Hand-over after the visit to a plant research institute

They photograph potted plants in a growth chamber by hand, and no two series match. They need a free-standing walk-in frame with an overhead two-axis gantry that carries two cameras over the pots. Other institutes want the same: plan on 10 a year.

- Camera travel is 2000 x 2000 mm at up to 1.5 m/s, returning to a position within 0.5 mm.
- Camera payload is 2 kg with leads. The cameras are theirs: a reflex camera (650 g, 1/4-20 tripod socket) and a multispectral one (400 g, 82 x 67 x 64 mm, four M3 threads on 50 x 40 mm). Both look straight down from at least 1.9 m above the floor. Pictures stay on the cards.
- The bay is 2.9 m wide, 2.7 m deep and 2.6 m high, and must hold everything, moving parts included. A service door may open into the aisle on the right. Walls and ceiling take no fixings.
- Staff walk in at the front: 1.9 m wide and 1.8 m high, with no sill.
- It comes in through a 0.9 m door, and two people put it up with hand tools. No lift may exceed 40 kg.
- The air is warm and humid, and watering splashes. Electrics need IP54. No oil or grease may drip on the plants.
- Supply is one 230 V, 10 A socket.
- Emergency stops at the entrance and at the controls, to EN 60204-1.
- It runs unattended at night. If the power fails, nothing may run on into its end stop at speed.
- Works cost should stay under 15,000 euros.

## Design

**Two metres of travel in a 2.9 m bay**

A carriage 100 mm long with a 10 mm buffer at each end needs 2000 + 100 + 20 = 2120 mm of rail. I take 2130 for the side rails, which leaves 5 mm beyond the stroke at each end. The bridge rail is 2290 long, because it must also span the side rails, 2220 apart. The frame becomes 2260 wide, 2140 deep and 2070 high.

The loads are small: about 14 kg of loaded bridge, moving at 1.5 m/s. Stiffness, squareness and braking matter more than strength.

**A frame that goes in piece by piece**

The finished frame weighs about 90 kg, so under a 40 kg limit it must be built inside the chamber. Welded 80 x 40 x 2 steel tube, at 3.6 kg/m over 22.5 m, would weigh 81 kg. It would have to be split into bolted sections anyway, and would need a fixture and a tapped hole for every bracket. Slotted 6063 aluminium profile, 40 x 80, is sawn to length, and its slots take brackets anywhere.

Beams stand with the 80 side upright. With 100 N at the middle of a 1980 side beam and about 79 cm⁴, the dip is 100 x 1980³ / (48 x 70,000 x 790,000) = 0.3 mm. A 40 x 40 profile has about a seventh of that stiffness, and only one end screw to resist turning.

Five diagonals, 34 degrees from upright, brace the sides and rear. The front has none, and no low beam. Two gussets hold its upper corners, and the opening stays 1990 high.

**Cameras that pass over the front beam**

Cameras hung inside the frame would need clear depth for stroke, camera and bridge: about 2000 + 315 mm, so a frame 255 mm deeper. Instead they ride ahead of the bridge, above the beams. The reflex lens ends 2139 above the floor, and the multispectral camera 2116.

This has two costs. The reflex lens sits 149 ahead of the bridge, so its travel is shifted forward and ends 79 beyond the frame's front. The multispectral camera also clears the side rails' end housings by only 2 mm, when both axes stand on their buffers, and in normal travel the cross shaft's couplings by 8 and its eyes by 13. A hand raised in front of the frame can reach these gaps and be sheared, so a safety laser scanner low on the frame must watch the floor before the entrance, and stop both axes until it is reset from outside. How far out it must look, and reach from the aisle, have still to be worked out.

**Dry tracks and a bridge that may sag**

Ball guides need grease above the plants, and cost more. I choose hollow rails with two 10 mm round tracks, 40 apart, and slit polymer liners that run dry.

I estimate that the bridge sags 2 to 3 mm, which tips its ends by up to 4.2 mrad. If both tracks of a side rail carried the bridge, they would fight that tilt. So the bridge stands on the two inner tracks. The outer row lifts 0.0042 x 40 = 0.17 mm, and its liners are free by 0.65. One side guides; the other floats sideways.

The same tilt moves the aim by up to 9 mm at floor level near the bridge's ends. It should repeat at each position, so it can be corrected once.

**Belts, and one motor for both sides**

A 20 mm ball screw 2.1 m long whirls at about 550 rpm, so 1.5 m/s would need a lead of 160 mm. A 16 mm wide AT5 belt with steel cords has no such limit. Its 14-tooth pulley gives 70 mm a turn, so top speed is 1290 rpm without a reducer.

Driving one side only would jam the bridge: its guiding liners are 71 apart, and the far track is 2180 away. Two synchronised motors would work, but the cost aim decides for one motor and a 10 mm stainless cross shaft. With 25 N at the far belt the shaft twists by 0.09 mm at the pulley. Unsupported, it would whirl near 270 rpm. Four acetal eyes, 414 apart, raise that to several thousand.

**Force at top speed**

Each axis has a NEMA 23 stepper of 2 N m with an encoder: 2 / 0.01114 = 180 N at rest. I expect about 0.6 N m at 1290 rpm, or 54 N.

- Bridge: friction 0.2 x 14.2 x 9.81 = 28 N, plus 14.2 x 1.5 = 21 N for the ramp. That is 49 N.
- Carriage: 2 kg hung 149 ahead of tracks 40 apart presses them with 146 N in all. Friction is 29 N and the ramp about 4 N.

The bridge's margin is thin, and the drag of chain, bearings and shaft eyes still comes off it. If its friction proves higher, it could only run nearer 1 m/s, where I expect 80 N. That would miss the brief, so it would need a motor with more torque at 1290 rpm.

**Stopping without brakes**

Both axes are level, so nothing falls when the power goes. The 1.5 m/s² ramp is gentler than friction alone (0.2 x 9.81 = 2.0), so an unpowered axis stops short of its target.

The carriage has 83 mm between limit switch and buffer. It holds 4.5 J with a heavy load, and 80 N stops that in 56 mm. That leaves 27 mm, or 18 ms, to respond; a slower drive would call for slow-down switches here too. The bridge has only 3 mm there. Two more switches, 300 sooner, tell its drive to brake if the speed or count is wrong: 16 J / 80 N = 200 mm, of 303 available. Only 200 sooner, they would leave 3 mm to spare, which pass in 2 ms at 1.5 m/s; the 103 mm give switch and drive 69 ms to respond. This is still to be tested. A planned stop at the end of the stroke passes these switches at √(2 x 1.5 x 0.298) = 0.95 m/s, so the drive allows 1.0 m/s there. Longer rails would give more room still, but would stand out further beyond the frame.

**Making ten sets a year**

No piece justifies a mould or casting tool.

- Frame members and rails are sawn from profile, drilled and tapped.
- End housings, carriage plates, bearing housings and bridge seats are milled from 6061. The end housing has one straight bore for both bearings, and a pocket open at both ends so that the belt is led round by hand.
- Trays, brackets and the camera holder are laser-cut and bent from 5052.
- The cabinet is 1.5 mm DC01 with a 2 mm door, bent, welded and powder-coated.
- Pulley shafts are turned from stainless 303.

Motors, belts, liners, sealed 6900 bearings, couplings, chains, gussets, feet and the electrical units are bought, except for a small circuit board that feeds and triggers the cameras.

**Cabinet and cables**

Inside, the cabinet would block the walkway. It hangs outside on the right, between the front leg and a post. Controls sit in its rear wall, so the door stays locked in use. It has no fan: about 45 W leaves through the walls at some 9 K over the room.

Either stop button makes the drives brake at once; after 0.5 s a contactor cuts their 48 V. Two snap-open chains with 45 mm bend radius carry the moving cables, the thickest 7 mm. Each cable is laid in whole, with its plug.

**Putting it up and keeping it running**

Each side is built lying flat, then stood up and joined by the cross beams. A key through the leg reaches each beam screw, and also sets the beam's height. The axes come ready from the bench. The bridge swivels on one dowel at each end until it is square; then its seats are tightened. The side rails are screwed from below, so they can be set with belts and bridge in place. Slots in the camera plate reach the belt clamps' locking screws with the cameras on.

**Check against the brief**

- Travel: met, 2010 and 2170 mm between buffers.
- Speed with 2 kg: to be tested; the bridge needs 49 N of an expected 54.
- Return within 0.5 mm: to be tested.
- Lens height: met, 2116 at the lower camera.
- Camera mounts: met, a 1/4-20 screw and four M3 on 50 x 40 mm.
- Bay: met. Width about 2565, depth 2390 from the camera with the bridge at its front buffer to the side chain's bend with the bridge at its rear one, height 2338 at the camera holder.
- No fixings to the building: met; braking with 80 N at 2.1 m tips with 170 N m, and the frame's 90 kg alone resist with 900.
- Entrance: met, 1990 high (1910 at the gussets) and 2128 wide beside the stop button. The guard for the shearing gap above it is missed until the scanner is worked out.
- Door and lifts: met by estimate. The cabinet is 562 wide over lug and stop button, and about 23 kg; a frame side, the heaviest lift, is about 33 kg. On site, hex keys and spanners are enough.
- No drips: met; the liners run dry and the ball bearings are sealed.
- IP54: missed at the cameras' push-in plugs, which have no seals; to be tested elsewhere. The motors, the position switches, the plugs of both, the stop station, and the cabinet's display, buttons and mains inlet are specified without a rating, and must be ordered to IP54. The cabinet has a gasket and glands. Its network socket is a sealed one with a screw cap, since an open one would let splashes in; the cap comes off only while positions and speeds are set. Each camera plug still needs a sealing boot, to be spray-tested on dummy cameras, and how a boot stays tight against the camera has to be worked out. Whether the real ones stand splashes must still be asked.
- Supply: met; 480 W at 48 V and 120 W at 24 V is about 2.6 A before losses, behind a 6 A breaker.
- Emergency stops: both fitted, as stop category 1 of EN 60204-1; function to be tested. One contactor without feedback cuts the power; whether it needs monitoring or a second one must be worked out.
- Power failure: to be tested, since it rests on friction; below a coefficient of 0.15 the ramp must be gentler.
- Unattended nights: to be tested; the PLC moves the axes and triggers the cameras, which need no batteries.
- Cost: not costed; the parts list must be priced before release. The single bridge motor, dry guides and sawn profile serve it.

The model below doesn't yet have three things I ask for above: the scanner at the entrance, the boots on the camera plugs, and the IP54 ratings in its parts list. All three must be in before I release it.

design.py (build123d, millimetres) builds the pieces and their assembly, and ends with product, the parts list, where each made piece names the folder of its shop programs. Part 1 of 4:

FILE: design.py
"""An overhead XY camera gantry for a growth chamber. X runs along the front beam, Y to the rear, Z up."""

import math
from functools import cache

from build123d import *


# Metric screws: pitch, clearance hole (ISO 273 medium), counterbore
PITCH = {3: 0.5, 4: 0.7, 5: 0.8, 6: 1, 8: 1.25, 12: 1.75}
CLEAR = {3: 3.4, 4: 4.5, 5: 5.5, 6: 6.6, 8: 9}
SINK = {3: 6, 5: 9.5, 6: 11, 8: 13.5}
WASHERS = {"M5": (5.3, 10, 1), "M6": (6.4, 12, 1.6), "large M5": (5.3, 15, 1.2), "toothed M6": (6.4, 11, 0.7)}  # bore, outside, thickness
LEAD_IN = 0.5

# Frame profile: slot 8 on a 40 grid, cores for M8
CELL = 40
SLOT_MOUTH, SLOT_LIP, SLOT_WIDTH, SLOT_DEPTH, SLOT_FLOOR = 8.2, 4.5, 20, 12.25, 11.5
CORE, CORE_THREAD, PROFILE_WALL, VOID_FLOOR, KEY_HOLE = 6.8, 24, 2, 14, 7

# Frame
WIDTH, DEPTH, LEG_LENGTH, FOOT_HEIGHT = 2260, 2140, 2000, 70
HEIGHT = FOOT_HEIGHT + LEG_LENGTH
CROSS_LENGTH, SIDE_LENGTH = WIDTH - 2 * CELL, DEPTH - 4 * CELL
LEG_X, LEG_Y, CROSS_Y = (WIDTH - CELL) / 2, DEPTH / 2 - CELL, (DEPTH - CELL) / 2
TOP_Z, LOW_Z = HEIGHT - CELL, 415
POST_Y, POST_LENGTH = -480, TOP_Z - LOW_Z - 2 * CELL
BRACE_ANGLE, SIDE_BRACE, REAR_BRACE = 34, 1460, 1550  # from upright; over the long edge
BRACE_GRIP, BRACE_SINK = 15, 13.5  # for a countersunk M6, ISO 10642
GUSSET, GUSSET_WALL, GUSSET_HOLES = 80, 7, (20, 60)
FOOT_PLATE, PAD_D, PAD_HEIGHT = 16, 80, 28
ARM_LENGTH, ARM_YS, ARM_Z = 100, (-50, 450, 950), TOP_Z - CELL / 2
CAP_PEG = CORE + 0.08  # over its barbs, as they are squeezed in the core

# Linear axes: two round tracks on a hollow rail, with the belt's return inside
SIDE_RAIL, BRIDGE_RAIL = 2130, 2290
RAIL_WIDTH, RAIL_BASE, RAIL_SHOULDER, RAIL_TROUGH = 54, 8, 17.5, 21
TRACK_D, TRACK_Y, TRACK_Z = 10, 20, 28
PORT_Y, PORT_Z = 20, 6
SIDE_RAIL_HOLES, RAIL_SETTING = (-800, -400, 0, 400, 800), 1  # screwed from below, in holes so much wider than the screws
HOUSING_LENGTH, HOUSING_WIDTH, HOUSING_HEIGHT = 52, 74, 44
AXLE_X, AXLE_Z = 24, 22
POCKET_WIDTH, POCKET_HEIGHT, POCKET_R = 20, 32, 6.5
HOUSING_SINK, HOUSING_TAP_Y = 12, 20
BUFFER_D, BUFFER_LENGTH, BUFFER_STUD, BUFFER_Y, BUFFER_Z = 12.5, 10, 8, 30, 36
BEARING_BORE, BEARING_D, BEARING_WIDTH, BEARING_Y = 10, 22, 6, 25  # bearing 6900
BEARING_SEAT, GROOVE_D, GROOVE_WIDTH = 22.01, 23, 1.1  # H7, and the groove of circlip DIN 472 22
TEETH, BELT_PITCH, BELT_WIDTH, BELT_BACK = 14, 5, 16, 1.5  # belt 16 AT5
TOOTH_DEPTH, TOOTH_ROOT, TOOTH_TIP = 1.3, 3.7, 2.5  # gaps for the AT5 tooth, 50 degrees
PULLEY_D, PULLEY_WIDTH, PULLEY_BORE, PIN_D, PIN_LENGTH = 21, 18, 13, 3, 18
SHAFT_BODY, JOURNAL, STUB_D, JOURNAL_END, STUB_END = PULLEY_BORE - 0.02, 10.01, 9.98, 32, 57  # journals m5, which take up to 0.013 of the C3 bearings' 0.008 to 0.023 of clearance
FEED = TEETH * BELT_PITCH  # mm a turn

# Carriages
PLATE_LENGTH, PLATE_WIDTH, PLATE_THICK, PLATE_Z = 100, 74, 8, 37
CARRIAGE_TOP = PLATE_Z + PLATE_THICK
BLOCK_LENGTH, BLOCK_BORE, BLOCK_SCREW_Y = 29, 13, 31
BLOCK_X = (PLATE_LENGTH - BLOCK_LENGTH) / 2
BLOCK_IN, RIB = 5.5, 1  # the housings' inner faces lie against a rib under the plate
LINER_PLAY, LINER_FLOAT, LINER_PIP = 0.1, 1.2, 3
MOUNT_X, MOUNT_Y, HEAD_SINK = 33.5, 21, 5.2
DOWEL_X, DOWEL_Y, DOWEL_D, DOWEL_LENGTH, DOWEL_TIGHT, DOWEL_SLIP = 16, 10, 4, 12, 3.98, 4.02
CLAMP_X, CLAMP_LENGTH, CLAMP_WIDTH, CLAMP_SCREW_Y, CLAMP_TAKE_UP = 33, 31, 28, 11, 4
GRIP_THICK, LUG, FORK_X, CLAMP_SINK, TENSION_THREAD = 6, 8, 23, 3.2, 12
BELT_Z = AXLE_Z + PULLEY_D / 2
SHOE_THICK, TENSION_Z = PLATE_Z - RIB - BELT_Z, PLATE_Z + (PLATE_THICK - RIB) / 2
BRIDGE_TRAVEL, CARRIAGE_TRAVEL = ((rail - PLATE_LENGTH) / 2 - BUFFER_LENGTH for rail in (SIDE_RAIL, BRIDGE_RAIL))  # each way to the buffers, for strokes of 2000
BRIDGE_Y, CARRIAGE_X = 55, 100
SEAT_THICK, SEAT_SINK, SEAT_RAIL_X, EAR_REACH, EAR_GAP = 20, 6.5, 24, 40, 30
BRIDGE_Z = HEIGHT + CARRIAGE_TOP + SEAT_THICK

# Motors: NEMA 23
MOTOR_FACE, MOTOR_HOLES, MOTOR_PILOT, MOTOR_SHAFT, MOTOR_LENGTH, MOTOR_EAR = 56.4, 47.14, 38.1, 6.35, 96, 5
SOCKETS, SOCKET_THREAD, PLUG_REACH = {"power": (12, -7, 60), "encoder": (8, 9, 87)}, 9, 18  # thread, Y and Z on the motor
FLANGE_SIDE, FLANGE_LENGTH, FLANGE_SPIGOT, FLANGE_TAPS = 56, 47, 2.5, (14, 33)
FLANGE_ROOM, FLANGE_FLOOR, FLANGE_BORE = 28, 6, 16
TONGUE_THICK = 8
HUB_D, HUB_LENGTH, SPIDER_LENGTH, HUB_Z, HUB_SCREW_X = 25, 11, 12, 9, 8
SLEEVE_D, SLEEVE_LENGTH, SLEEVE_SCREW_X = 32, 32, 10.5
CROSS_SHAFT_D, CROSS_SHAFT_LENGTH = 10, 2 * (LEG_X - STUB_END) - 2
SUPPORT_PITCH, SUPPORT_THICK, SUPPORT_FOOT, SUPPORT_EYE, SUPPORT_BORE = 414, 12, 9, 11, 10.1
SUPPORT_REACH = SIDE_RAIL / 2 + AXLE_X - DEPTH / 2

# Energy chains and their trays
CHAIN_R, CHAIN_HEIGHT, CHAIN_PITCH, CHAIN_TONGUE, CHAIN_FLOOR = 45, 20, 20, 14, 2.5
SIDE_CHAIN_WIDTH, SIDE_CHAIN_X, SIDE_CHAIN_START, SIDE_CHAIN_BEND, SIDE_CHAIN_END = 47, 54, 10, 645, 80  # X: out from the frame's side
BRIDGE_CHAIN_WIDTH, BRIDGE_CHAIN_Y, BRIDGE_CHAIN_START, BRIDGE_CHAIN_BEND, BRIDGE_CHAIN_END = 27, 61, 30, -522, 12  # long enough that its bend stays beyond the chain driver at the left buffer
SHEET, SHEET_R, SIDE_TRAY_WALL, BRIDGE_TRAY_WALL = 2, 2, 20, 13
TRAY_Z = ARM_Z + CELL / 2
SEAT_ARM = TRAY_Z + SHEET + 2 * CHAIN_R - HEIGHT - CARRIAGE_TOP
SIDE_TRAY_X, SIDE_TRAY_Y, SIDE_TRAY_SCREW, SIDE_TAB, TAB_RELIEF = (25, 83), (-70, 1140), 14, 2, 4  # the chain's bend rolls to Y = 1120
BRIDGE_TRAY_X, BRIDGE_TRAY_Y, TRAY_TABS, TAB_WIDTH, TAB_SCREW = (-1120, 70), (42, 82), (-950, -480, -20), 100, 35  # the chain's bend rolls to X = -1115
CLINCH = {3: (4.2, 6.3, 1.5), 4: (5.4, 7.9, 2), 6: (8.7, 11, 4)}  # shank, body, height
CLIP_XS, CLIP_TAB = (-720, 330, 760), 13

# Switches: inductive, M8 x 1; each senses the underside of a row of bearing housings. The limit switches trip 2 beyond the stroke, and the bridge's slow-down switches 300 sooner
SWITCH_LENGTH, SWITCH_GAP, SWITCH_Y, SWITCH_AT, SWITCH_SETTING, SLOW_ZONE = 47, 1, 33, 1052, 4, 300
SWITCH_TOP = 2 * TRACK_Z - PLATE_Z - SWITCH_GAP
FLAG_LENGTH, FLAG_WIDTH, FLAG_SCREW_X, FLAG_THREAD = PLATE_LENGTH - 2 * BLOCK_LENGTH - 1, 9, 12, 6.5
BRACKET_LENGTH, BRACKET_FOOT, BRACKET_SCREW = 80, 21, 13
SIDE_BRACKET_Z = HEIGHT - CELL / 2 + BRACKET_SCREW
SIDE_SWITCH = (SWITCH_Y - CELL / 2, SWITCH_AT - LEG_Y)
BRIDGE_SWITCH = (LEG_X - PLATE_WIDTH / 2 - SWITCH_AT, SWITCH_Y)

# Cameras, from the middle of the carriage
DECK_THICK, DECK_FRONT, DECK_REAR = 8, -109, 40
DECK_TOP = CARRIAGE_TOP + DECK_THICK
SPECTRAL_SIZE, SPECTRAL_Y = (82, 67, 64), -74.5
SPECTRAL_HOLES = [(i * 25, SPECTRAL_Y + j * 20) for i in (-1, 1) for j in (-1, 1)]
HOLDER_WIDTH, HOLDER_HEIGHT, HOLDER_WEB, HOLDER_PRONG, HOLDER_FOOT, HOLDER_THICK, HOLDER_R = 130, 150, 50, 34, 34, 4, 5
HOLDER_X, HOLDER_HOLES = -20, [(k * 35, DECK_FRONT + 23) for k in (-1, 1)]
TRIPOD_HEIGHT, TRIPOD_SCREW, LENS_Y, LENS_LENGTH = 21, 9, 40, 70  # the socket is 1/4-20 UNC
REFLEX_BACK, PIN_X, TRIPOD_SLOT = 31, 42, 2  # two pins along the camera's back keep its aim
CAMERA_SOCKETS = {"power": (4, (73, 12, 0)), "release": (2.5, (-56, 35, -10)), "spectral": (7, (-SPECTRAL_SIZE[0] / 2, 0, -11))}  # diameter and place on its camera
SOCKET_DEPTH, PLUG_LENGTH = 10, 14
DRIVER_HOLES, DRIVER_X, DRIVER_FOOT = [(-6, 27), (16, 27)], (-17, 27), 21

# Cabinet: U to the rear, V up, W out of its back wall
BOX, BOX_DEPTH, BOX_SHEET, BOX_OPENING, BOX_LIP = 500, 195, 1.5, 450, 12
BOX_Y, BOX_Z = -745, 1532
LUG_LENGTH, LUG_HEIGHT, LUG_THICK, LUG_V, LUG_INNER = 70, 40, 10, 224, 225
LUG_OUTER = POST_Y - BOX_Y
KEYHOLE_D, KEYHOLE_DROP = 15, 11
DOOR, DOOR_DEPTH = 476, 17
DOOR_SHEET, DOOR_SWING = 2, 100
GASKET_WIDTH, GASKET_THICK, GASKET_SQUEEZED = 14, 8, 5.5
DOOR_FACE = BOX_DEPTH + BOX_LIP + GASKET_SQUEEZED + DOOR_SHEET
HINGE_U, HINGE_W, HINGE_V, HINGE_D, HINGE_HALF, HINGE_PIN = 244, 206, 170, 10, 40, 5
STAY_PIVOT, STAY_PIN, STAY_WIDTH, STAY_THICK, STAY_BLOCK = (80, 204), (0, 178), 20, 3, 40  # U and W on the door, and under the floor
STAY_SLEEVE, STAY_PLAY, STUD_FLANGE = (6.1, 8, 4), 0.4, 1
LOCK_U, LOCK_V = -185, 150
PANEL_HOLE, LOCK_FLATS, CAM_REACH, CAM_THICK, CAM_SQUARE = 22.5, 20.2, 48, 3, 8
CAM_HALF, RAMP_WIDTH, RAMP_KINK, RAMP_LENGTH, RAMP_ANGLE = 9, 20, 11, 16, 20
NOTCH_WIDTH, NOTCH_REACH = 3.2, 24.1 - PANEL_HOLE / 2  # the key of IEC 60947-5-1
BACK_PLATE, BACK_THICK, BACK_STUD, BACK_W = 440, 2, 205, 12
PLATE_W = BACK_W + BACK_THICK
DIN_RAILS = {"upper": (-20, 125, 370), "lower": (-20, -90, 370)}  # U, V, length: top-hat rail EN 60715, 35 x 7.5
DIN_SCREW_INSET, RAIL_STOP = 25, 6
UNITS = {  # rail, U, width, height, depth, terminals below and above
    "Motor supply": ("upper", -155, 86, 125, 128, 6, 0),
    "Logic supply": ("upper", -85, 40, 125, 114, 5, 0),
    "Contactor": ("upper", -35, 45, 58, 74, 4, 0),
    "Safety relay": ("upper", 5, 22.5, 99, 114, 8, 0),
    "Bridge drive": ("upper", 45, 31, 124, 139, 12, 0),
    "Carriage drive": ("upper", 90, 31, 124, 139, 12, 0),
    "Network switch": ("upper", 140, 30, 100, 70, 6, 0),
    "Terminal strip": ("lower", -170, 37, 56, 56, 3, 6),
    "Breaker": ("lower", -125, 36, 85, 70, 2, 2),
    "PLC": ("lower", -45, 72, 90, 60, 1, 5),
    "Logic strip": ("lower", 100, 59, 56, 56, 0, 9),
}
LIVE, NEUTRAL, PE = range(3)  # the terminal strip's three blocks, and the first three terminals of each supply
DISPLAY_V, DISPLAY_W, DISPLAY_CUTOUT, DISPLAY_DEPTH = 110, 100, (123, 99), 33  # in the rear wall, over the buttons
BOARD_U, BOARD_V, BOARD_SIZE, BOARD_THICK, BOARD_POST = -70, -182, (96, 56), 1.6, 8
BOARD_HOLES = [(i * (BOARD_SIZE[0] / 2 - 5), j * (BOARD_SIZE[1] / 2 - 5)) for i in (-1, 1) for j in (-1, 1)]
BOARD_PLUGS = {"supply": (-26, 21), "trigger": (20, 21), "reflex": (0, -21), "spectral": (24, -21)}
BUTTON_W, BUTTON_V = 120, {"stop": 0, "reset": -55, "network": -105, "main": -175}
STATION, STATION_Z, STATION_SCREW = (84, 40, 26), 1150, 33  # the second stop button, inside the front right leg
INLET, DOOR_STUD, FLOOR_STUD_W = (225, 120), (200, -200), 170
FLOOR_STUD_U = (185, 75, 110, 150)  # for the earth of inlet, terminal strip, frame and door
GLAND_SIZES = {12: (15, 16.8, 22, 6.5), 16: (19, 21.3, 25, 10)}  # across flats, cap, height, bore
GLANDS = {  # thread, U, W
    "bridge motor": (16, 8, 150), "bridge encoder": (16, 38, 150), "carriage motor": (16, 8, 120), "carriage encoder": (16, 38, 120),
    "front switch": (12, 8, 90), "rear switch": (12, 38, 90), "right switch": (12, 8, 64), "left switch": (12, 38, 64),
    "front slow-down": (12, 8, 38), "rear slow-down": (12, 38, 38), "entrance": (12, -200, 60),
    "reflex": (12, -70, 60), "spectral": (12, -42, 60), "earth": (12, 110, 90),
}

X, Y, Z = Vector(1, 0, 0), Vector(0, 1, 0), Vector(0, 0, 1)
SIGNS = (-1, 1)
UP = (Align.CENTER, Align.CENTER, Align.MIN)
DOWN = (Align.CENTER, Align.CENTER, Align.MAX)


# ---------------------------------------------------------------- sketches and features

def on(point, out=Z, along=None):
    """A place on a face: its Z points out of the face, its X along it."""
    return Location(Plane(origin=Vector(point), x_dir=along, z_dir=out))


def outline(corners):
    """A sketch through corners (x, y) or (x, y, radius)."""
    with BuildSketch() as sketch:
        Polygon(*[corner[:2] for corner in corners], align=None)
        for x, y, *radius in corners:
            if radius:
                fillet(sketch.vertices().sort_by_distance((x, y, 0))[0], radius[0])
    return sketch.sketch


def rectangle(x0, y0, x1, y1, *radius):
    return [(x0, y0, *radius), (x1, y0, *radius), (x1, y1, *radius), (x0, y1, *radius)]


def both_sides(corners):
    """Corners on +X, led by their mirror image."""
    return [(-x, *rest) for x, *rest in corners[::-1]] + corners


def folded(path, thick, radius):
    """The section of a sheet whose right-hand face follows path through square bends."""
    points = [Vector(p) for p in path]
    ways = [(b - a).normalized() for a, b in zip(points, points[1:])]
    right, left = [path[0]], [tuple(points[0] + Z.cross(ways[0]) * thick)[:2]]
    for point, before, after in zip(points[1:], ways, ways[1:]):
        outside = before.cross(after).Z > 0
        inner = point + Z.cross(before + after) * thick
        right.append((point.X, point.Y, radius + thick * outside))
        left.append((inner.X, inner.Y, radius + thick * (not outside)))
    return outline([*right, path[-1], tuple(points[-1] + Z.cross(ways[-1]) * thick)[:2], *left[::-1]])


def drill(places, d, depth):
    with Locations(*places):
        Cylinder(d / 2, depth, align=DOWN, mode=Mode.SUBTRACT)


def tap(places, size, depth):
    """A blind thread, and the core hole that goes on beyond it."""
    drill(places, size, depth)
    drill(places, size - PITCH[size], depth + 2.5 * PITCH[size])


def counterbore(places, size, sink, depth):
    drill(places, SINK[size], sink)
    drill(places, CLEAR[size], depth)


def lead_in(places, d):
    with Locations(*places):
        Cone(d / 2 - LEAD_IN, d / 2 + LEAD_IN, 2 * LEAD_IN, align=DOWN, mode=Mode.SUBTRACT)


def top(points, z):
    return [Pos(x, y, z) for x, y in points]


def turned(corners):
    revolve(Plane.XZ * outline(corners), Axis.Z)


def hexagon(flats, z, height, mode=Mode.ADD):
    extrude(Plane.XY.offset(z) * outline([tuple((X * (flats / math.sqrt(3))).rotate(Axis.Z, 60 * k))[:2] for k in range(6)]), height, dir=Z, mode=mode)


# ---------------------------------------------------------------- frame

@cache
def profile(cells):
    """The frame's section: one cell wide along X, one or two along Y."""
    half, cores = CELL / 2, [(0, (k - (cells - 1) / 2) * CELL) for k in range(cells)]
    side = [(SLOT_MOUTH / 2, 1), (SLOT_MOUTH / 2, -SLOT_LIP), (SLOT_WIDTH / 2, -SLOT_LIP), (SLOT_WIDTH / 2, (SLOT_WIDTH - SLOT_FLOOR) / 2 - SLOT_DEPTH), (SLOT_FLOOR / 2, -SLOT_DEPTH)]
    mouths = [Location((0, j * cells * half), 90 - 90 * j) for j in SIGNS] + [Location((i * half, y), -90 * i) for i in SIGNS for _, y in cores]
    void = half - SLOT_WIDTH / 2 - PROFILE_WALL
    with BuildSketch() as section:
        RectangleRounded(CELL, cells * CELL, 4)
        with Locations(*mouths):
            Polygon(*side[::-1], *[(-x, y) for x, y in side], align=None, mode=Mode.SUBTRACT)
        with Locations(*cores):
            Circle(CORE / 2, mode=Mode.SUBTRACT)
        with GridLocations(CELL - void - PROFILE_WALL, cells * CELL - void - PROFILE_WALL, 2, 2):
            RectangleRounded(void - PROFILE_WALL, void - PROFILE_WALL, 2, mode=Mode.SUBTRACT)
        if cells == 2:
            quarter = [(half - PROFILE_WALL, void), (VOID_FLOOR / 2 + SLOT_DEPTH - void, void), (VOID_FLOOR / 2, SLOT_DEPTH)]
            upper = quarter + [(-x, y) for x, y in quarter[::-1]]
            Polygon(*upper, *[(-x, -y) for x, y in upper], align=None, mode=Mode.SUBTRACT)
    return section.sketch


def core_ends(cells, length, ends=SIGNS):
    """The mouths of a profile's cores; the profile lies about its middle, along Z."""
    return [on((0, (k - (cells - 1) / 2) * CELL, end * length / 2), Z * end) for end in ends for k in range(cells)]


def leg_key_holes(cross_beams):
    """Holes for the key that tightens the beams' screws, with their depths: side beams on +Y, cross beams in the slot at -Y."""
    heights = lambda beams: [z + k * CELL / 2 - FOOT_HEIGHT - LEG_LENGTH / 2 for z in beams for k in SIGNS]
    return [([on((0, -CELL, z), -Y) for z in heights((LOW_Z, TOP_Z))], 2 * CELL), ([on((CELL / 2, -CELL / 2, z), X) for z in heights(cross_beams)], CELL)]


def leg(cross_beams):
    with BuildPart() as part:
        extrude(profile(2), LEG_LENGTH / 2, both=True)
        drill(core_ends(2, LEG_LENGTH, [-1]), 8, CORE_THREAD)
        for places, depth in leg_key_holes(cross_beams):
            drill(places, KEY_HOLE, depth)
    return part.part


def make_front_leg():
    return leg([TOP_Z])


def make_rear_leg():
    return leg([LOW_Z, TOP_Z])


def member(cells, length, ends=SIGNS):
    with BuildPart() as part:
        extrude(profile(cells), length / 2, both=True)
        drill(core_ends(cells, length, ends), 8, CORE_THREAD)
    return part.part


def make_cross_beam():
    return member(2, CROSS_LENGTH)


def make_side_beam():
    return member(2, SIDE_LENGTH)


def make_post():
    return member(1, POST_LENGTH)


def make_tray_arm():
    return member(1, ARM_LENGTH, [-1])


POST_HOLE = on((0, CELL, POST_Y), Y)
ARM_HOLES = [on((CELL / 2, -CELL / 2, y), X) for y in ARM_YS]
RAIL_FIXINGS = [on((0, -CELL, y), -Y) for y in SIDE_RAIL_HOLES]


def make_post_rail():
    """A side beam that is opened from its +Y edge for the post's screw, whose head sits on the floor of the middle chamber."""
    with BuildPart() as part:
        add(make_side_beam())
        counterbore([POST_HOLE], 8, CELL, 2 * CELL)
    return part.part


def make_rail_beam():
    """A top side beam. It is opened from below for the rail's screws, so that the rail can be set with its belt and the bridge in place."""
    with BuildPart() as part:
        add(make_side_beam())
        drill(RAIL_FIXINGS, SINK[6], CELL)
        drill(RAIL_FIXINGS, 6 + RAIL_SETTING, 2 * CELL)
    return part.part


def make_tray_beam():
    with BuildPart() as part:
        add(make_rail_beam())
        counterbore([POST_HOLE], 8, CELL, 2 * CELL)
        drill(ARM_HOLES, KEY_HOLE, CELL)
    return part.part


SIN, COS, TAN = (f(math.radians(BRACE_ANGLE)) for f in (math.sin, math.cos, math.tan))


def brace_length(long_edge):
    return long_edge - CELL / 2 * (TAN + 1 / TAN)


def brace_seats(long_edge):
    """The seats of a brace's two screws, which stand square to its mitres: the leg's end, then the beam's."""
    return [on((0, 0, BRACE_GRIP / SIN), (COS, 0, SIN), Y), on((0, 0, brace_length(long_edge) - BRACE_GRIP / COS), (SIN, 0, -COS), Y)]


def brace(long_edge):
    with BuildPart() as part:
        extrude(Plane.XY.offset(-CELL) * profile(1), long_edge + CELL)
        for seat in brace_seats(long_edge):
            split(bisect_by=Plane(seat).offset(-BRACE_GRIP), keep=Keep.TOP)
            with Locations(seat):
                Cylinder(BRACE_SINK / 2, 2 * CELL, align=UP, mode=Mode.SUBTRACT)
                Cone(0, BRACE_SINK / 2, BRACE_SINK / 2, align=DOWN, mode=Mode.SUBTRACT)
            drill([seat], CLEAR[6], CELL)
    return part.part


def make_side_brace():
    return brace(SIDE_BRACE)


def make_rear_brace():
    return brace(REAR_BRACE)


GUSSET_FIXINGS = [on((d, 0, 0), Z, X) for d in GUSSET_HOLES] + [on((0, 0, d), X, Z) for d in GUSSET_HOLES]
GUSSET_MOUTH = on((GUSSET / 2 + 2, 0, GUSSET / 2 + 2), X + Z, X - Z)


def make_gusset():
    """Die-cast angle bracket for the 40 grid, open toward its long side."""
    with BuildPart() as part:
        extrude(Plane.XZ * outline([(0, 0), (GUSSET, 0), (GUSSET, 4), (4, GUSSET), (0, GUSSET)]), CELL / 2, both=True)
        with Locations((GUSSET_WALL, 0, GUSSET_WALL)):
            Box(GUSSET, CELL - 8, GUSSET, align=(Align.MIN, Align.CENTER, Align.MIN), mode=Mode.SUBTRACT)
        drill([place * Pos(0, 0, GUSSET_WALL) for place in GUSSET_FIXINGS], CLEAR[8], GUSSET_WALL)
        with Locations(GUSSET_MOUTH * Pos(0, 0, -10)):
            Box(22, CELL - 6, 4, align=DOWN, mode=Mode.SUBTRACT)
    return part.part


def make_gusset_cap():
    inside = CELL / 2 - 4.1
    with BuildPart() as part:
        Box(104, CELL, 1.6, align=UP)
        for k in SIGNS:
            extrude(Plane.YZ * outline([(k * y, z) for y, z in ((inside, 0), (inside, -10.1), (inside + 0.7, -10.1), (inside - 0.3, -13), (inside - 1.2, -13), (inside - 1.2, 0))]), 10, both=True)
    return part.part


def make_arm_cap():
    """Its barbed peg is driven into the profile's core"""
    barbs = [corner for z in (-9, -6, -3) for corner in ((CAP_PEG / 2, z), (CAP_PEG / 2, z + 1), (CAP_PEG / 2 - LEAD_IN, z + 1), (CAP_PEG / 2 - LEAD_IN, z + 2))]
    with BuildPart() as part:
        extrude(outline(rectangle(-CELL / 2, -CELL / 2, CELL / 2, CELL / 2, 4)), 4)
        fillet(part.faces().sort_by(Axis.Z)[-1].edges(), 1.5)
        turned([(0, 0), (0, -10), (CAP_PEG / 2 - LEAD_IN, -10), *barbs, (CAP_PEG / 2, 0)])
    return part.part


FOOT_OUTLINE = rectangle(-CELL / 2, -CELL, CELL / 2, CELL, 4)
FOOT_HOLES, FOOT_SINK = [(0, k * CELL / 2) for k in SIGNS], 8.5


def make_foot_plate():
    """Z = 0 lies on the leg's end; the counterbores face the floor."""
    with BuildPart() as part:
        extrude(outline(FOOT_OUTLINE), FOOT_PLATE)
        counterbore(top(FOOT_HOLES, FOOT_PLATE), 8, FOOT_SINK, FOOT_PLATE)
        drill(top([(0, 0)], FOOT_PLATE), 12, FOOT_PLATE)
    return part.part


def make_foot_pad():
    with BuildPart() as part:
        turned([(0, 0), (PAD_D / 2, 0), (PAD_D / 2, 7, 3), (13, PAD_HEIGHT - 4, 3), (11, PAD_HEIGHT), (6, PAD_HEIGHT), (6, 12), (0, 12)])
    return part.part


def make_foot_stem():
    with BuildPart() as part:
        turned([(0, 12), (6, 12), (6, 94), (5, 95), (0, 95)])
        hexagon(14, PAD_HEIGHT, 6)
    return part.part


@cache
def make_slot_nut(size):
    """Slot 8 nut; its sprung ball bears on the slot's floor, and keeps it where it is put. Z = 0 is the profile's face, and X runs along the slot."""
    side = [(3.9, -2), (3.9, -SLOT_LIP), (7, -SLOT_LIP), (7, -7), (5, -9.5)]
    with BuildPart() as part:
        extrude(Plane.YZ * outline(side + [(-y, z) for y, z in side[::-1]]), 11, both=True)
        with Locations((7.5, 0, 2.5 - SLOT_DEPTH)):
            Sphere(2.5)
        drill([Pos()], size, SLOT_DEPTH)
    return part.part


# ---------------------------------------------------------------- linear axes

@cache
def rail_section():
    """Across the rail along X, up along Y. The tracks stand on necks that lean outward at 45 degrees."""
    neck, lean = 2 * math.sqrt(2), TRACK_Z - TRACK_Y
    side = [(RAIL_WIDTH / 2, 0, 1), (RAIL_WIDTH / 2, RAIL_SHOULDER, 1.5), (RAIL_SHOULDER - lean + neck, RAIL_SHOULDER), (TRACK_Y + neck / 2, TRACK_Z - neck / 2),
            (TRACK_Y - neck / 2, TRACK_Z + neck / 2), (RAIL_TROUGH - lean - neck, RAIL_TROUGH)]
    hollow = [(12, 2.5, 1), (PORT_Y - 4.5, 2.5, 1), (PORT_Y - 4.5, PORT_Z + 4.5, 4), (25, PORT_Z + 4.5, 1), (25, RAIL_SHOULDER - 2.5, 1), (12, RAIL_SHOULDER - 2.5, 1)]
    flipped = lambda corners: [(-x, *rest) for x, *rest in corners[::-1]]
    solid, voids = outline(side + flipped(side)), [outline(hollow), outline(flipped(hollow)), outline(rectangle(-POCKET_WIDTH / 2, RAIL_BASE, POCKET_WIDTH / 2, RAIL_TROUGH - 2.5, 3))]
    with BuildSketch() as section:
        add(solid)
        with Locations(*[(k * TRACK_Y, TRACK_Z) for k in SIGNS]):
            Circle(TRACK_D / 2)
        for void in voids:
            add(void, mode=Mode.SUBTRACT)
        with Locations(*[(k * PORT_Y, PORT_Z) for k in SIGNS]):
            Circle((5 - PITCH[5]) / 2, mode=Mode.SUBTRACT)
    return section.sketch


PORT_THREAD = 14
BRIDGE_RAIL_HOLES = [i * LEG_X + j * SEAT_RAIL_X for i in SIGNS for j in SIGNS]


def rail_ports(length):
    return [on((end * length / 2, k * PORT_Y, PORT_Z), X * end) for end in SIGNS for k in SIGNS]


def rail_taps(stations):
    return [on((x, 0, 0), -Z, X) for x in stations]


def rail(length, stations):
    """It is screwed from below: nothing stands in the belt's way, and the belt covers no screw."""
    with BuildPart() as part:
        extrude(Plane.YZ * rail_section(), length / 2, both=True)
        drill(rail_ports(length), 5, PORT_THREAD)
        drill(rail_taps(stations), 6, RAIL_BASE)
    return part.part


def make_side_rail():
    return rail(SIDE_RAIL, SIDE_RAIL_HOLES)


TRAY_TAPS, CLIP_TAPS = rail_taps([tab + k * TAB_SCREW for tab in TRAY_TABS for k in SIGNS]), rail_taps(CLIP_XS)


def make_bridge_rail():
    with BuildPart() as part:
        add(rail(BRIDGE_RAIL, BRIDGE_RAIL_HOLES))
        drill(TRAY_TAPS + CLIP_TAPS, 4, RAIL_BASE)
    return part.part


HOUSING_OUTLINE = rectangle(-HOUSING_WIDTH / 2, 0, HOUSING_WIDTH / 2, HOUSING_HEIGHT, 2)
POCKET_OUTLINE = rectangle(-POCKET_WIDTH / 2, AXLE_Z - POCKET_HEIGHT / 2, POCKET_WIDTH / 2, AXLE_Z + POCKET_HEIGHT / 2, POCKET_R)
HOUSING_SIDES = [on((AXLE_X, k * HOUSING_WIDTH / 2, AXLE_Z), Y * k) for k in SIGNS]
GROOVE_DEPTH = HOUSING_WIDTH / 2 - BEARING_Y - BEARING_WIDTH
HOUSING_SCREWS = [on((HOUSING_LENGTH, k * PORT_Y, PORT_Z), X) for k in SIGNS]
HOUSING_TAPS = [on((HOUSING_LENGTH, k * HOUSING_TAP_Y, AXLE_Z), X) for k in SIGNS]
BUFFER_TAPS = [on((0, k * BUFFER_Y, BUFFER_Z), -X) for k in SIGNS]
FLANGE_THREAD, BUFFER_THREAD = 8.5, 9.5


def make_end_housing():
    """X = 0 lies on the rail's end. One bore carries both bearings. The belt's pocket runs right through, so that the belt is led round the pulley by hand."""
    with BuildPart() as part:
        extrude(Plane.YZ * outline(HOUSING_OUTLINE), HOUSING_LENGTH)
        extrude(Plane.YZ * outline(POCKET_OUTLINE), HOUSING_LENGTH, mode=Mode.SUBTRACT)
        drill(HOUSING_SIDES[:1], BEARING_SEAT, HOUSING_WIDTH)
        drill([side * Pos(0, 0, GROOVE_WIDTH - GROOVE_DEPTH) for side in HOUSING_SIDES], GROOVE_D, GROOVE_WIDTH)
        lead_in(HOUSING_SIDES, BEARING_SEAT)
        counterbore(HOUSING_SCREWS, 5, HOUSING_SINK, HOUSING_LENGTH)
        tap(HOUSING_TAPS, 5, FLANGE_THREAD)
        tap(BUFFER_TAPS, 5, BUFFER_THREAD)
    return part.part


COVER_OUTLINE = rectangle(1 - HOUSING_WIDTH / 2, 1 - HOUSING_HEIGHT / 2, HOUSING_WIDTH / 2 - 1, HOUSING_HEIGHT / 2 - 1, 2)
COVER_HOLES = [(k * HOUSING_TAP_Y, 0) for k in SIGNS]


def make_housing_cover():
    """Shuts the belt's pocket where no flange plate does"""
    with BuildPart() as part:
        extrude(outline(COVER_OUTLINE), SHEET)
        drill(top(COVER_HOLES, SHEET), CLEAR[5], SHEET)
    return part.part


@cache
def pulley_section():
    with BuildSketch() as section:
        Circle(PULLEY_D / 2)
        with PolarLocations(PULLEY_D / 2, TEETH):
            Polygon((-TOOTH_DEPTH, -TOOTH_TIP / 2), (0, -TOOTH_ROOT / 2), (0, TOOTH_ROOT / 2), (-TOOTH_DEPTH, TOOTH_TIP / 2), align=None, mode=Mode.SUBTRACT)
    return section.sketch


def make_pulley():
    with BuildPart() as part:
        extrude(pulley_section(), PULLEY_WIDTH / 2, both=True)
        faces = [on((0, 0, k * PULLEY_WIDTH / 2), Z * k) for k in SIGNS]
        drill(faces[:1], PULLEY_BORE, PULLEY_WIDTH)
        lead_in(faces, PULLEY_BORE)
        drill([on((PULLEY_D / 2, 0, 0), X)], PIN_D, PULLEY_D)
    return part.part


def shaft_half(stub):
    """Radius and length from the pulley's middle out to one end: body, journal, and the stub for a coupling."""
    corners = [(SHAFT_BODY / 2, BEARING_Y - LEAD_IN), (SHAFT_BODY / 2 - 0.3, BEARING_Y), (JOURNAL / 2, BEARING_Y)]
    if stub:
        corners += [(JOURNAL / 2, JOURNAL_END), (STUB_D / 2, JOURNAL_END + 1)]
    radius, end = (STUB_D / 2, STUB_END) if stub else (JOURNAL / 2, JOURNAL_END)
    return corners + [(radius, end - LEAD_IN), (radius - LEAD_IN, end), (0, end)]


def shaft(lower_stub, upper_stub):
    with BuildPart() as part:
        turned([(r, -z) for r, z in shaft_half(lower_stub)[::-1]] + shaft_half(upper_stub))
        drill([on((PULLEY_BORE / 2, 0, 0), X)], PIN_D, PULLEY_BORE)
    return part.part


def make_idler_shaft():
    return shaft(False, False)


def make_drive_shaft():
    return shaft(False, True)


def make_through_shaft():
    return shaft(True, True)


def make_belt(rail_length):
    with BuildPart() as part:
        with BuildSketch(Plane.XZ):
            with Locations((0, AXLE_Z)):
                SlotCenterToCenter(rail_length + 2 * AXLE_X, PULLEY_D + 2 * BELT_BACK)
                SlotCenterToCenter(rail_length + 2 * AXLE_X, PULLEY_D, mode=Mode.SUBTRACT)
        extrude(amount=BELT_WIDTH / 2, both=True)
    return part.part


def make_buffer():
    with BuildPart() as part:
        turned([(0, -BUFFER_STUD), (2.5, -BUFFER_STUD), (2.5, 0), (BUFFER_D / 2, 0), (BUFFER_D / 2, BUFFER_LENGTH, 1), (0, BUFFER_LENGTH)])
    return part.part


# ---------------------------------------------------------------- carriages

PLATE_OUTLINE = rectangle(-PLATE_LENGTH / 2, -PLATE_WIDTH / 2, PLATE_LENGTH / 2, PLATE_WIDTH / 2, 2)
BLOCK_HOLES = [(i * BLOCK_X, j * BLOCK_SCREW_Y) for i in SIGNS for j in SIGNS]
MOUNT_HOLES = [(i * MOUNT_X, j * MOUNT_Y) for i in SIGNS for j in SIGNS]
DOWEL_HOLES = [(k * DOWEL_X, k * DOWEL_Y) for k in SIGNS]
FLAG_Y = (PLATE_WIDTH - FLAG_WIDTH) / 2
FLAG_HOLES = [(i * FLAG_SCREW_X, j * FLAG_Y) for j in SIGNS for i in SIGNS]
CLAMP_SLOTS = [(i * (CLAMP_X - CLAMP_TAKE_UP / 2), j * CLAMP_SCREW_Y) for i in SIGNS for j in SIGNS]
CLAMP_SLOT, FORK_WIDTH, FORK_CORNER, RIB_HALF = 3.5, LUG + 1, 2.2, TRACK_Y - BLOCK_IN
FORK_LENGTH = PLATE_LENGTH / 2 - FORK_X + 2 * FORK_CORNER
FORKS = [(k * (FORK_X + FORK_LENGTH / 2), 0) for k in SIGNS]
TENSION_TAPS = [on((k * FORK_X, 0, TENSION_Z - PLATE_Z), X * k) for k in SIGNS]


def make_carriage_plate():
    """The rib's flanks line the bearing housings up. Each belt clamp slides in from the end, its lug in a fork; a screw through the lug draws it inward, and two in slots then lock it."""
    thick = PLATE_THICK + RIB
    with BuildPart() as part:
        extrude(outline(PLATE_OUTLINE), PLATE_THICK)
        Box(PLATE_LENGTH, 2 * RIB_HALF, RIB, align=DOWN)
        counterbore(top(BLOCK_HOLES, PLATE_THICK), 5, HEAD_SINK, thick)
        counterbore(top(FLAG_HOLES, PLATE_THICK), 3, CLAMP_SINK, thick)
        drill(top(MOUNT_HOLES, PLATE_THICK), 5, thick)
        drill(top(DOWEL_HOLES, PLATE_THICK), DOWEL_TIGHT, thick)
        lead_in(top(DOWEL_HOLES, PLATE_THICK), DOWEL_TIGHT)
        with BuildSketch(Plane.XY.offset(PLATE_THICK)):
            with Locations(*CLAMP_SLOTS):
                SlotCenterToCenter(CLAMP_TAKE_UP, SINK[3])
        extrude(amount=-CLAMP_SINK, mode=Mode.SUBTRACT)
        with BuildSketch(Plane.XY.offset(PLATE_THICK)):
            with Locations(*CLAMP_SLOTS):
                SlotCenterToCenter(CLAMP_TAKE_UP, CLAMP_SLOT)
            with Locations(*FORKS):
                RectangleRounded(FORK_LENGTH, FORK_WIDTH, FORK_CORNER)
        extrude(amount=-thick, mode=Mode.SUBTRACT)
        tap(TENSION_TAPS, 4, TENSION_THREAD)
    return part.part


BLOCK_HALF, BLOCK_OUT = PLATE_Z - TRACK_Z, PLATE_WIDTH / 2 - TRACK_Y
BLOCK_OUTLINE = [(-1, -BLOCK_HALF), (BLOCK_OUT, -BLOCK_HALF, 2), (BLOCK_OUT, BLOCK_HALF), (-BLOCK_IN, BLOCK_HALF), (-BLOCK_IN, 4), (-1, 4, 4.2)]
BLOCK_TAP, PIP_HOLE = on((BLOCK_SCREW_Y - TRACK_Y, BLOCK_HALF, 0), Y), on((0, BLOCK_HALF, 0), Y)


def make_bearing_housing():
    """About the track's axis, open where the track's neck passes."""
    with BuildPart() as part:
        extrude(outline(BLOCK_OUTLINE), BLOCK_LENGTH / 2, both=True)
        drill([Pos(0, 0, BLOCK_LENGTH / 2)], BLOCK_BORE, BLOCK_LENGTH)
        drill([BLOCK_TAP], 5, 2 * BLOCK_HALF)
        drill([PIP_HOLE], LINER_PIP, BLOCK_HALF)
    return part.part


FLAG_HEIGHT, FLAG_TAPS = 2 * BLOCK_HALF, top([(k * FLAG_SCREW_X, 0) for k in SIGNS], 0)


def make_switch_flag():
    """Fills the gap in a row of the camera carriage's bearing housings, level with their undersides, so that a limit switch stays tripped up to the buffer. Z = 0 lies on the plate"""
    with BuildPart() as part:
        Box(FLAG_LENGTH, FLAG_WIDTH, FLAG_HEIGHT, align=DOWN)
        tap(FLAG_TAPS, 3, FLAG_THREAD)
    return part.part


def make_liner(kind="fixed"):
    """A slit polymer sleeve for a 10 mm track, with a collar and a lead-in at each end, and a pip that keeps it from turning.
    A floating one gives sideways; a free one gives up and down too."""
    half, r, bore = BLOCK_LENGTH / 2 + 0.05, BLOCK_BORE / 2, TRACK_D + LINER_PLAY + LINER_FLOAT * (kind == "free")
    with BuildPart() as part:
        turned([(0, -half - 1), (r, -half - 1), (r + 0.5, -half), (r, -half), (r, half), (r + 0.5, half), (r, half + 1), (0, half + 1)])
        with Locations(on((0, 0, 0), Y)):
            Cylinder(LINER_PIP / 2 - 0.05, r + 0.5, align=UP)
        lead_in([on((0, 0, k * (half + 1)), Z * k) for k in SIGNS], TRACK_D + LINER_FLOAT / 2 + LINER_PLAY)
        with BuildSketch():
            if kind == "floating":
                SlotCenterToCenter(LINER_FLOAT, bore)
            else:
                Circle(bore / 2)
            Polygon((0, 0), (-12, 9), (-12, -12), (-2, -12), align=None)
        extrude(amount=BLOCK_LENGTH, both=True, mode=Mode.SUBTRACT)
    return part.part


CLAMP_OUTLINE = rectangle(-CLAMP_LENGTH / 2, -CLAMP_WIDTH / 2, CLAMP_LENGTH / 2, CLAMP_WIDTH / 2, 1)
CLAMP_HOLES = [(0, k * CLAMP_SCREW_Y) for k in SIGNS]
LUG_OUTLINE, LUG_RISE, CHANNEL = rectangle(-LUG / 2, -LUG / 2, LUG / 2, LUG / 2, 1), PLATE_THICK + RIB - 0.5, BELT_WIDTH + 0.5
LUG_EYE = on((LUG / 2, 0, TENSION_Z - BELT_Z), X)
GRIP_GROOVES = [(k + 0.5) * BELT_PITCH for k in range(-3, 3)]


def make_clamp_shoe():
    with BuildPart() as part:
        extrude(outline(CLAMP_OUTLINE), SHOE_THICK)
        extrude(Plane.XY.offset(SHOE_THICK) * outline(LUG_OUTLINE), LUG_RISE)
        Box(CLAMP_LENGTH, CHANNEL, BELT_BACK, align=UP, mode=Mode.SUBTRACT)
        drill(top(CLAMP_HOLES, SHOE_THICK), CLEAR[3], SHOE_THICK)
        drill([LUG_EYE], CLEAR[4], LUG)
    return part.part


def grip_section():
    """Clamping bar for AT5 belts: along the belt on X, up on Y."""
    gaps = [(x + k * width / 2, z) for x in GRIP_GROOVES for k, width, z in ((-1, TOOTH_ROOT, 0), (-1, TOOTH_TIP, -TOOTH_DEPTH), (1, TOOTH_TIP, -TOOTH_DEPTH), (1, TOOTH_ROOT, 0))]
    return [(-CLAMP_LENGTH / 2, -GRIP_THICK), (CLAMP_LENGTH / 2, -GRIP_THICK), (CLAMP_LENGTH / 2, 0), *gaps[::-1], (-CLAMP_LENGTH / 2, 0)]


def make_toothed_plate():
    with BuildPart() as part:
        extrude(Plane.XZ * outline(grip_section()), CLAMP_WIDTH / 2, both=True)
        drill(top(CLAMP_HOLES, 0), 3, GRIP_THICK)
    return part.part


def chain_holes(width):
    return [k * (width / 2 - 5) for k in SIGNS]


SEAT_X, SEAT_Y, SEAT_CHAIN_X = PLATE_WIDTH / 2, RAIL_WIDTH / 2, SIDE_CHAIN_X + CELL / 2
EAR = [(SEAT_X, EAR_REACH, 3), (EAR_GAP / 2, EAR_REACH, 2), (EAR_GAP / 2, SEAT_Y, 4.2)]
SEAT_ARM_EDGE = [(SEAT_X, 45, 10), (58, 66, 10), (SEAT_CHAIN_X + 24, 66, 3), (SEAT_CHAIN_X + 24, 105, 3), (46, 105, 10), (EAR_GAP / 2, 74, 10), EAR[-1]]
OTHER_EARS = [(i * x, j * y, r) for i, j in ((-1, 1), (-1, -1), (1, -1)) for x, y, r in EAR[::i * j]]
IDLER_SEAT_OUTLINE, DRIVE_SEAT_OUTLINE = EAR + OTHER_EARS, SEAT_ARM_EDGE + OTHER_EARS
SEAT_RAIL_HOLES = [on((k * SEAT_RAIL_X, 0, 0), -Z) for k in SIGNS]
SEAT_HOLES, SEAT_DOWELS = ([(-y, x) for x, y in holes] for holes in (MOUNT_HOLES, DOWEL_HOLES[1:]))
SEAT_TAPS = [on((-SEAT_X, k * CELL / 2, BRACKET_SCREW - SHEET), -X) for k in SIGNS]
SEAT_CHAIN_HOLES = [(SEAT_CHAIN_X + d, SIDE_CHAIN_END - CHAIN_TONGUE / 2) for d in chain_holes(SIDE_CHAIN_WIDTH)]
SEAT_THREAD = 10


def seat(corners):
    """The block between a side carriage and the bridge rail; X points outward along the bridge. It is screwed under the rail, flush with its sides, and by four ears beside the rail
    to the carriage, so that the bridge lifts off whole; between the ears a key reaches the belt clamps. Until the ears' screws are tight, it swivels on one dowel, so that the bridge can be squared."""
    with BuildPart() as part:
        extrude(outline(corners), SEAT_ARM)
        Box(2 * SEAT_X, 2 * SEAT_Y, SEAT_THICK, align=UP)
        drill(top(SEAT_HOLES, SEAT_ARM), CLEAR[5], SEAT_ARM)
        counterbore(SEAT_RAIL_HOLES, 6, SEAT_SINK, SEAT_THICK)
        drill(top(SEAT_DOWELS, SEAT_THICK), DOWEL_SLIP, SEAT_THICK)
        lead_in([on(hole, -Z) for hole in SEAT_DOWELS], DOWEL_SLIP)
        tap(SEAT_TAPS, 5, SEAT_THREAD)
    return part.part


def make_idler_seat():
    return seat(IDLER_SEAT_OUTLINE)


def make_drive_seat():
    """One ear reaches out behind the bridge and draws the side chain."""
    with BuildPart() as part:
        add(seat(DRIVE_SEAT_OUTLINE))
        drill(top(SEAT_CHAIN_HOLES, SEAT_ARM), 4, SEAT_ARM)
    return part.part


# ---------------------------------------------------------------- drives

FLANGE_OUTLINE = rectangle(-FLANGE_SIDE / 2, -FLANGE_SIDE / 2, FLANGE_SIDE / 2, FLANGE_SIDE / 2, 3)
MOTOR_BOLTS = [(i * MOTOR_HOLES / 2, j * MOTOR_HOLES / 2) for i in SIGNS for j in SIGNS]
FLANGE_SIDE_TAPS = [on((FLANGE_SIDE / 2, 0, z), X) for z in FLANGE_TAPS]
HUB_MIDDLES = (HUB_Z + HUB_LENGTH / 2, HUB_Z + SPIDER_LENGTH + 1.5 * HUB_LENGTH)
FLANGE_KEY_HOLES = [on((HUB_SCREW_X, FLANGE_SIDE / 2, z), Y) for z in HUB_MIDDLES]
SPIGOT_D, PILOT_DEPTH, MOTOR_THREAD = BEARING_SEAT - 0.04, 2.5, 9


def make_motor_flange():
    """Its spigot sits in the housing's bore, and the motor's pilot in its other end. The key holes reach the coupling's screws."""
    with BuildPart() as part:
        extrude(outline(FLANGE_OUTLINE), FLANGE_LENGTH)
        turned([(0, 0), (0, -FLANGE_SPIGOT), (SPIGOT_D / 2 - LEAD_IN, -FLANGE_SPIGOT), (SPIGOT_D / 2, LEAD_IN - FLANGE_SPIGOT), (SPIGOT_D / 2, 0)])
        mouth = [Pos(0, 0, FLANGE_LENGTH)]
        drill(mouth, MOTOR_PILOT, PILOT_DEPTH)
        drill(mouth, FLANGE_ROOM, FLANGE_LENGTH - FLANGE_FLOOR)
        drill(mouth, FLANGE_BORE, FLANGE_LENGTH + FLANGE_SPIGOT)
        lead_in(mouth, MOTOR_PILOT)
        tap(top(MOTOR_BOLTS, FLANGE_LENGTH), 4, MOTOR_THREAD)
        tap(FLANGE_SIDE_TAPS, 5, FLANGE_THREAD)
        drill(FLANGE_KEY_HOLES, KEY_HOLE, FLANGE_SIDE / 2)
    return part.part


TONGUE_EDGE = [(HOUSING_WIDTH / 2 + FLANGE_LENGTH, HOUSING_HEIGHT / 2, 6), (HOUSING_WIDTH / 2 + 7, HOUSING_HEIGHT / 2, 4), (HOUSING_WIDTH / 2, HOUSING_HEIGHT / 2 - 7, 5.5),
               (HOUSING_WIDTH / 2 - 7, HOUSING_HEIGHT / 2, 4), (-HOUSING_WIDTH / 2, HOUSING_HEIGHT / 2, 16)]
TONGUE_OUTLINE = TONGUE_EDGE + [(x, -y, r) for x, y, r in TONGUE_EDGE[::-1]]
TONGUE_HOLES = COVER_HOLES + [(HOUSING_WIDTH / 2 + z, 0) for z in FLANGE_TAPS]


def make_flange_plate():
    """Ties the motor flange to the housing's end face."""
    with BuildPart() as part:
        extrude(outline(TONGUE_OUTLINE), TONGUE_THICK)
        counterbore(top(TONGUE_HOLES, TONGUE_THICK), 5, HEAD_SINK, TONGUE_THICK)
    return part.part


MOTOR_SOCKETS = {name: on((-MOTOR_FACE / 2, y, z), -X, -Z) for name, (_, y, z) in SOCKETS.items()}

def make_motor():
    """Front shield, lamination stack, rear shield and encoder cap, with an M12 socket for power and an M8 one for the encoder on -X."""
    with BuildPart() as part:
        with BuildSketch():
            RectangleRounded(MOTOR_FACE, MOTOR_FACE, 4)
        extrude(amount=MOTOR_EAR)
        for start, end, across in ((MOTOR_EAR, 12, MOTOR_FACE), (12, 58, MOTOR_FACE - 1), (58, 69, MOTOR_FACE), (69, 70, MOTOR_FACE - 2), (70, MOTOR_LENGTH, MOTOR_FACE)):
            with BuildSketch(Plane.XY.offset(start)) as slab:
                Rectangle(across, across)
                chamfer(slab.vertices(), across / 2 - 13)
                with Locations(*MOTOR_BOLTS):
                    Circle(4.6, mode=Mode.SUBTRACT)
            extrude(amount=end - start)
        Cylinder(MOTOR_PILOT / 2 - 0.02, 1.6, align=DOWN)
        drill(top(MOTOR_BOLTS, MOTOR_EAR), 5, MOTOR_EAR)
        drill([on((0, 0, -1.6), -Z)], MOTOR_SHAFT + 0.1, 70)
        for name, socket in MOTOR_SOCKETS.items():
            with Locations(socket * Pos(0, 0, -2)):
                Cylinder(SOCKETS[name][0] / 2, SOCKET_THREAD + 2, align=UP)
    return part.part


def make_motor_shaft():
    with BuildPart() as part:
        turned([(0, -20.6), (MOTOR_SHAFT / 2 - LEAD_IN, -20.6), (MOTOR_SHAFT / 2, -20.1), (MOTOR_SHAFT / 2, 68), (0, 68)])
    return part.part


def make_angled_plug(size):
    """For a socket M12 or M8 x 1 that stands on Z = 0; its lead leaves along X."""
    r = size / 2
    with BuildPart() as part:
        turned([(0, SOCKET_THREAD), (r, SOCKET_THREAD), (r, 1), (r + 1.5, 1), (r + 1.5, SOCKET_THREAD + 2), (r, SOCKET_THREAD + 3), (r, PLUG_REACH + r, 2), (0, PLUG_REACH + r)])
        with Locations(on((0, 0, PLUG_REACH), X)):
            Cylinder(r - 1, 2 * size, align=UP)
    return part.part


def slit_hub(d, bore, length, screws, size, screw_x):
    """A hub about its middle, slit along +X, with screws that cross the slit from +Y."""
    with BuildPart() as part:
        Cylinder(d / 2, length)
        Cylinder(bore / 2, length, mode=Mode.SUBTRACT)
        lead_in([on((0, 0, k * length / 2), Z * k) for k in SIGNS], bore)
        Box(d, 1, length, align=(Align.MIN, Align.CENTER, Align.CENTER), mode=Mode.SUBTRACT)
        drill([on((screw_x, d / 2, z), Y) for z in screws], 1.5 * size + 1.5, d / 2 - 4)
        drill([on((screw_x, d / 2, z), Y) for z in screws], CLEAR[size], d / 2)
        drill([on((screw_x, 0, z), Y) for z in screws], size, d / 2)
    return part.part


def jaw(angle, inner, width):
    """A sector of the jaw coupling, about that angle."""
    with BuildSketch() as sector:
        Circle(HUB_D / 2)
        Circle(inner / 2, mode=Mode.SUBTRACT)
        Polygon((0, 0), *[tuple((X * HUB_D).rotate(Axis.Z, angle + k * width / 2))[:2] for k in SIGNS], align=None, mode=Mode.INTERSECT)
    return sector.sketch


def make_coupling_hub(bore, facing):
    with BuildPart() as part:
        add(slit_hub(HUB_D, bore, HUB_LENGTH, [0], 3, HUB_SCREW_X))
        for angle in (90 + 45 * facing, 270 + 45 * facing):
            extrude(Plane.XY.offset(facing * HUB_LENGTH / 2) * jaw(angle, 13, 45), SPIDER_LENGTH - 1, dir=Z * facing)
    return part.part


def make_spider():
    with BuildPart() as part:
        Cylinder(6.5, SPIDER_LENGTH)
        for angle in range(0, 360, 90):
            extrude(jaw(angle, 10, 45), SPIDER_LENGTH / 2, both=True)
        Cylinder(4, SPIDER_LENGTH, mode=Mode.SUBTRACT)
    return part.part


SLEEVE_SCREWS = [k * SLEEVE_LENGTH / 4 for k in SIGNS]


def make_sleeve_coupling():
    return slit_hub(SLEEVE_D, CROSS_SHAFT_D, SLEEVE_LENGTH, SLEEVE_SCREWS, 4, SLEEVE_SCREW_X)


def make_cross_shaft():
    r, half = CROSS_SHAFT_D / 2, CROSS_SHAFT_LENGTH / 2
    with BuildPart() as part:
        turned([(0, -half), (r - LEAD_IN, -half), (r, LEAD_IN - half), (r, half - LEAD_IN), (r - LEAD_IN, half), (0, half)])
    return part.part


SUPPORT_OUTLINE = [(0, -32), (SUPPORT_FOOT, -32, 2), (SUPPORT_FOOT, -10, 8), (SUPPORT_REACH + SUPPORT_EYE, 11, 10), (SUPPORT_REACH + SUPPORT_EYE, AXLE_Z + SUPPORT_EYE, SUPPORT_EYE),
                   (SUPPORT_REACH - 7, AXLE_Z + SUPPORT_EYE, 10), (-10, 6, 3), (-10, 0), (0, 0, 4)]
SUPPORT_HOLE = on((SUPPORT_FOOT, -CELL / 2, 0), X)


def make_shaft_support():
    """Hooks over the front beam's upper front edge, which lies at the origin; X points forward, Y up."""
    with BuildPart() as part:
        extrude(outline(SUPPORT_OUTLINE), SUPPORT_THICK / 2, both=True)
        faces = [on((SUPPORT_REACH, AXLE_Z, k * SUPPORT_THICK / 2), Z * k) for k in SIGNS]
        drill(faces[:1], SUPPORT_BORE, SUPPORT_THICK)
        lead_in(faces, SUPPORT_BORE)
        drill([SUPPORT_HOLE], CLEAR[5], SUPPORT_FOOT)
    return part.part


# ---------------------------------------------------------------- chains, trays, switches

SIDE_CORES = {"reflex": (-15, 5), "spectral": (-9.5, 5), "left switch": (-4.5, 4), "right switch": (0, 4), "carriage encoder": (6, 6), "carriage motor": (14, 7)}  # across, diameter
BRIDGE_CORES = {"reflex": (3, 5), "spectral": (-3, 5)}


def u_band(lower, upper, height):
    """The side view of a chain whose bend lies about the origin, with both runs toward +X."""
    outer, inner = CHAIN_R + height / 2, CHAIN_R - height / 2
    with BuildSketch() as band:
        with BuildLine():
            Polyline((0, -outer), (lower, -outer), (lower, -inner), (0, -inner))
            ThreePointArc((0, -inner), (-inner, 0), (0, inner))
            Polyline((0, inner), (upper, inner), (upper, outer), (0, outer))
            ThreePointArc((0, outer), (-outer, 0), (0, -outer))
        make_face()
    return band.sketch


def make_chain(width, lower, upper, cores):
    """An energy chain: links whose crossbars snap open, and two end brackets with strain relief."""
    with BuildLine(Plane.XZ) as path:
        Line((lower, -CHAIN_R), (0, -CHAIN_R))
        ThreePointArc((0, -CHAIN_R), (-CHAIN_R, 0), (0, CHAIN_R))
        Line((0, CHAIN_R), (upper, CHAIN_R))
    line = Wire(path.edges())
    links = round(line.length / CHAIN_PITCH)
    station = lambda k: Location((line.position_at(k / links).X, line.position_at(k / links).Z), math.degrees(math.atan2(line.tangent_at(k / links).Z, line.tangent_at(k / links).X)))
    band, room = u_band(lower, upper, CHAIN_HEIGHT), u_band(lower, upper, CHAIN_HEIGHT - 2 * CHAIN_FLOOR)
    with BuildPart() as part:
        with BuildSketch(Plane.XZ):
            add(band)
            with Locations(*[station(k) for k in range(1, links)]):
                Polygon((0, -2), (-3.5, -CHAIN_HEIGHT / 2 - 1), (3.5, -CHAIN_HEIGHT / 2 - 1), align=None, mode=Mode.SUBTRACT)
        extrude(amount=width / 2, both=True)
        with BuildSketch(Plane.XZ):
            with Locations(*[station(k) for k in range(1, links)]):
                Rectangle(CHAIN_PITCH / 2, CHAIN_HEIGHT + 2)
            add(room)
            with Locations((lower, -CHAIN_R), (upper, CHAIN_R)):
                Rectangle(8, CHAIN_HEIGHT, mode=Mode.SUBTRACT)
        extrude(amount=width / 2 - 4, both=True, mode=Mode.SUBTRACT)
        for tip, z in ((lower, -CHAIN_R), (upper, CHAIN_R)):
            with Locations((tip + CHAIN_TONGUE / 2, 0, z - CHAIN_HEIGHT / 2)):
                Box(CHAIN_TONGUE, width, CHAIN_FLOOR, align=UP)
            drill(top([(tip + CHAIN_TONGUE / 2, y) for y in chain_holes(width)], z), CLEAR[4], CHAIN_HEIGHT)
        with BuildSketch(Plane.YZ.offset(lower)):
            for y, d in cores.values():
                with Locations((y, -CHAIN_R)):
                    Circle(d / 2)
        sweep(path=line)
    return part.part


def make_side_chain():
    return make_chain(SIDE_CHAIN_WIDTH, SIDE_CHAIN_BEND - SIDE_CHAIN_START, SIDE_CHAIN_BEND - BRIDGE_Y - SIDE_CHAIN_END, SIDE_CORES)


def make_bridge_chain():
    return make_chain(BRIDGE_CHAIN_WIDTH, BRIDGE_CHAIN_START - BRIDGE_CHAIN_BEND, CARRIAGE_X + BRIDGE_CHAIN_END - BRIDGE_CHAIN_BEND, BRIDGE_CORES)


SIDE_TRAY_HOLES = [(SIDE_TRAY_SCREW, y) for y in ARM_YS]
SIDE_TRAY_NUTS = [(SIDE_CHAIN_X + d, SIDE_CHAIN_START - CHAIN_TONGUE / 2) for d in chain_holes(SIDE_CHAIN_WIDTH)]
BRIDGE_TRAY_HOLES = [(each.position.X, 0) for each in TRAY_TAPS]
BRIDGE_TRAY_NUTS = [(BRIDGE_CHAIN_START + CHAIN_TONGUE / 2, BRIDGE_CHAIN_Y + d) for d in chain_holes(BRIDGE_CHAIN_WIDTH)]
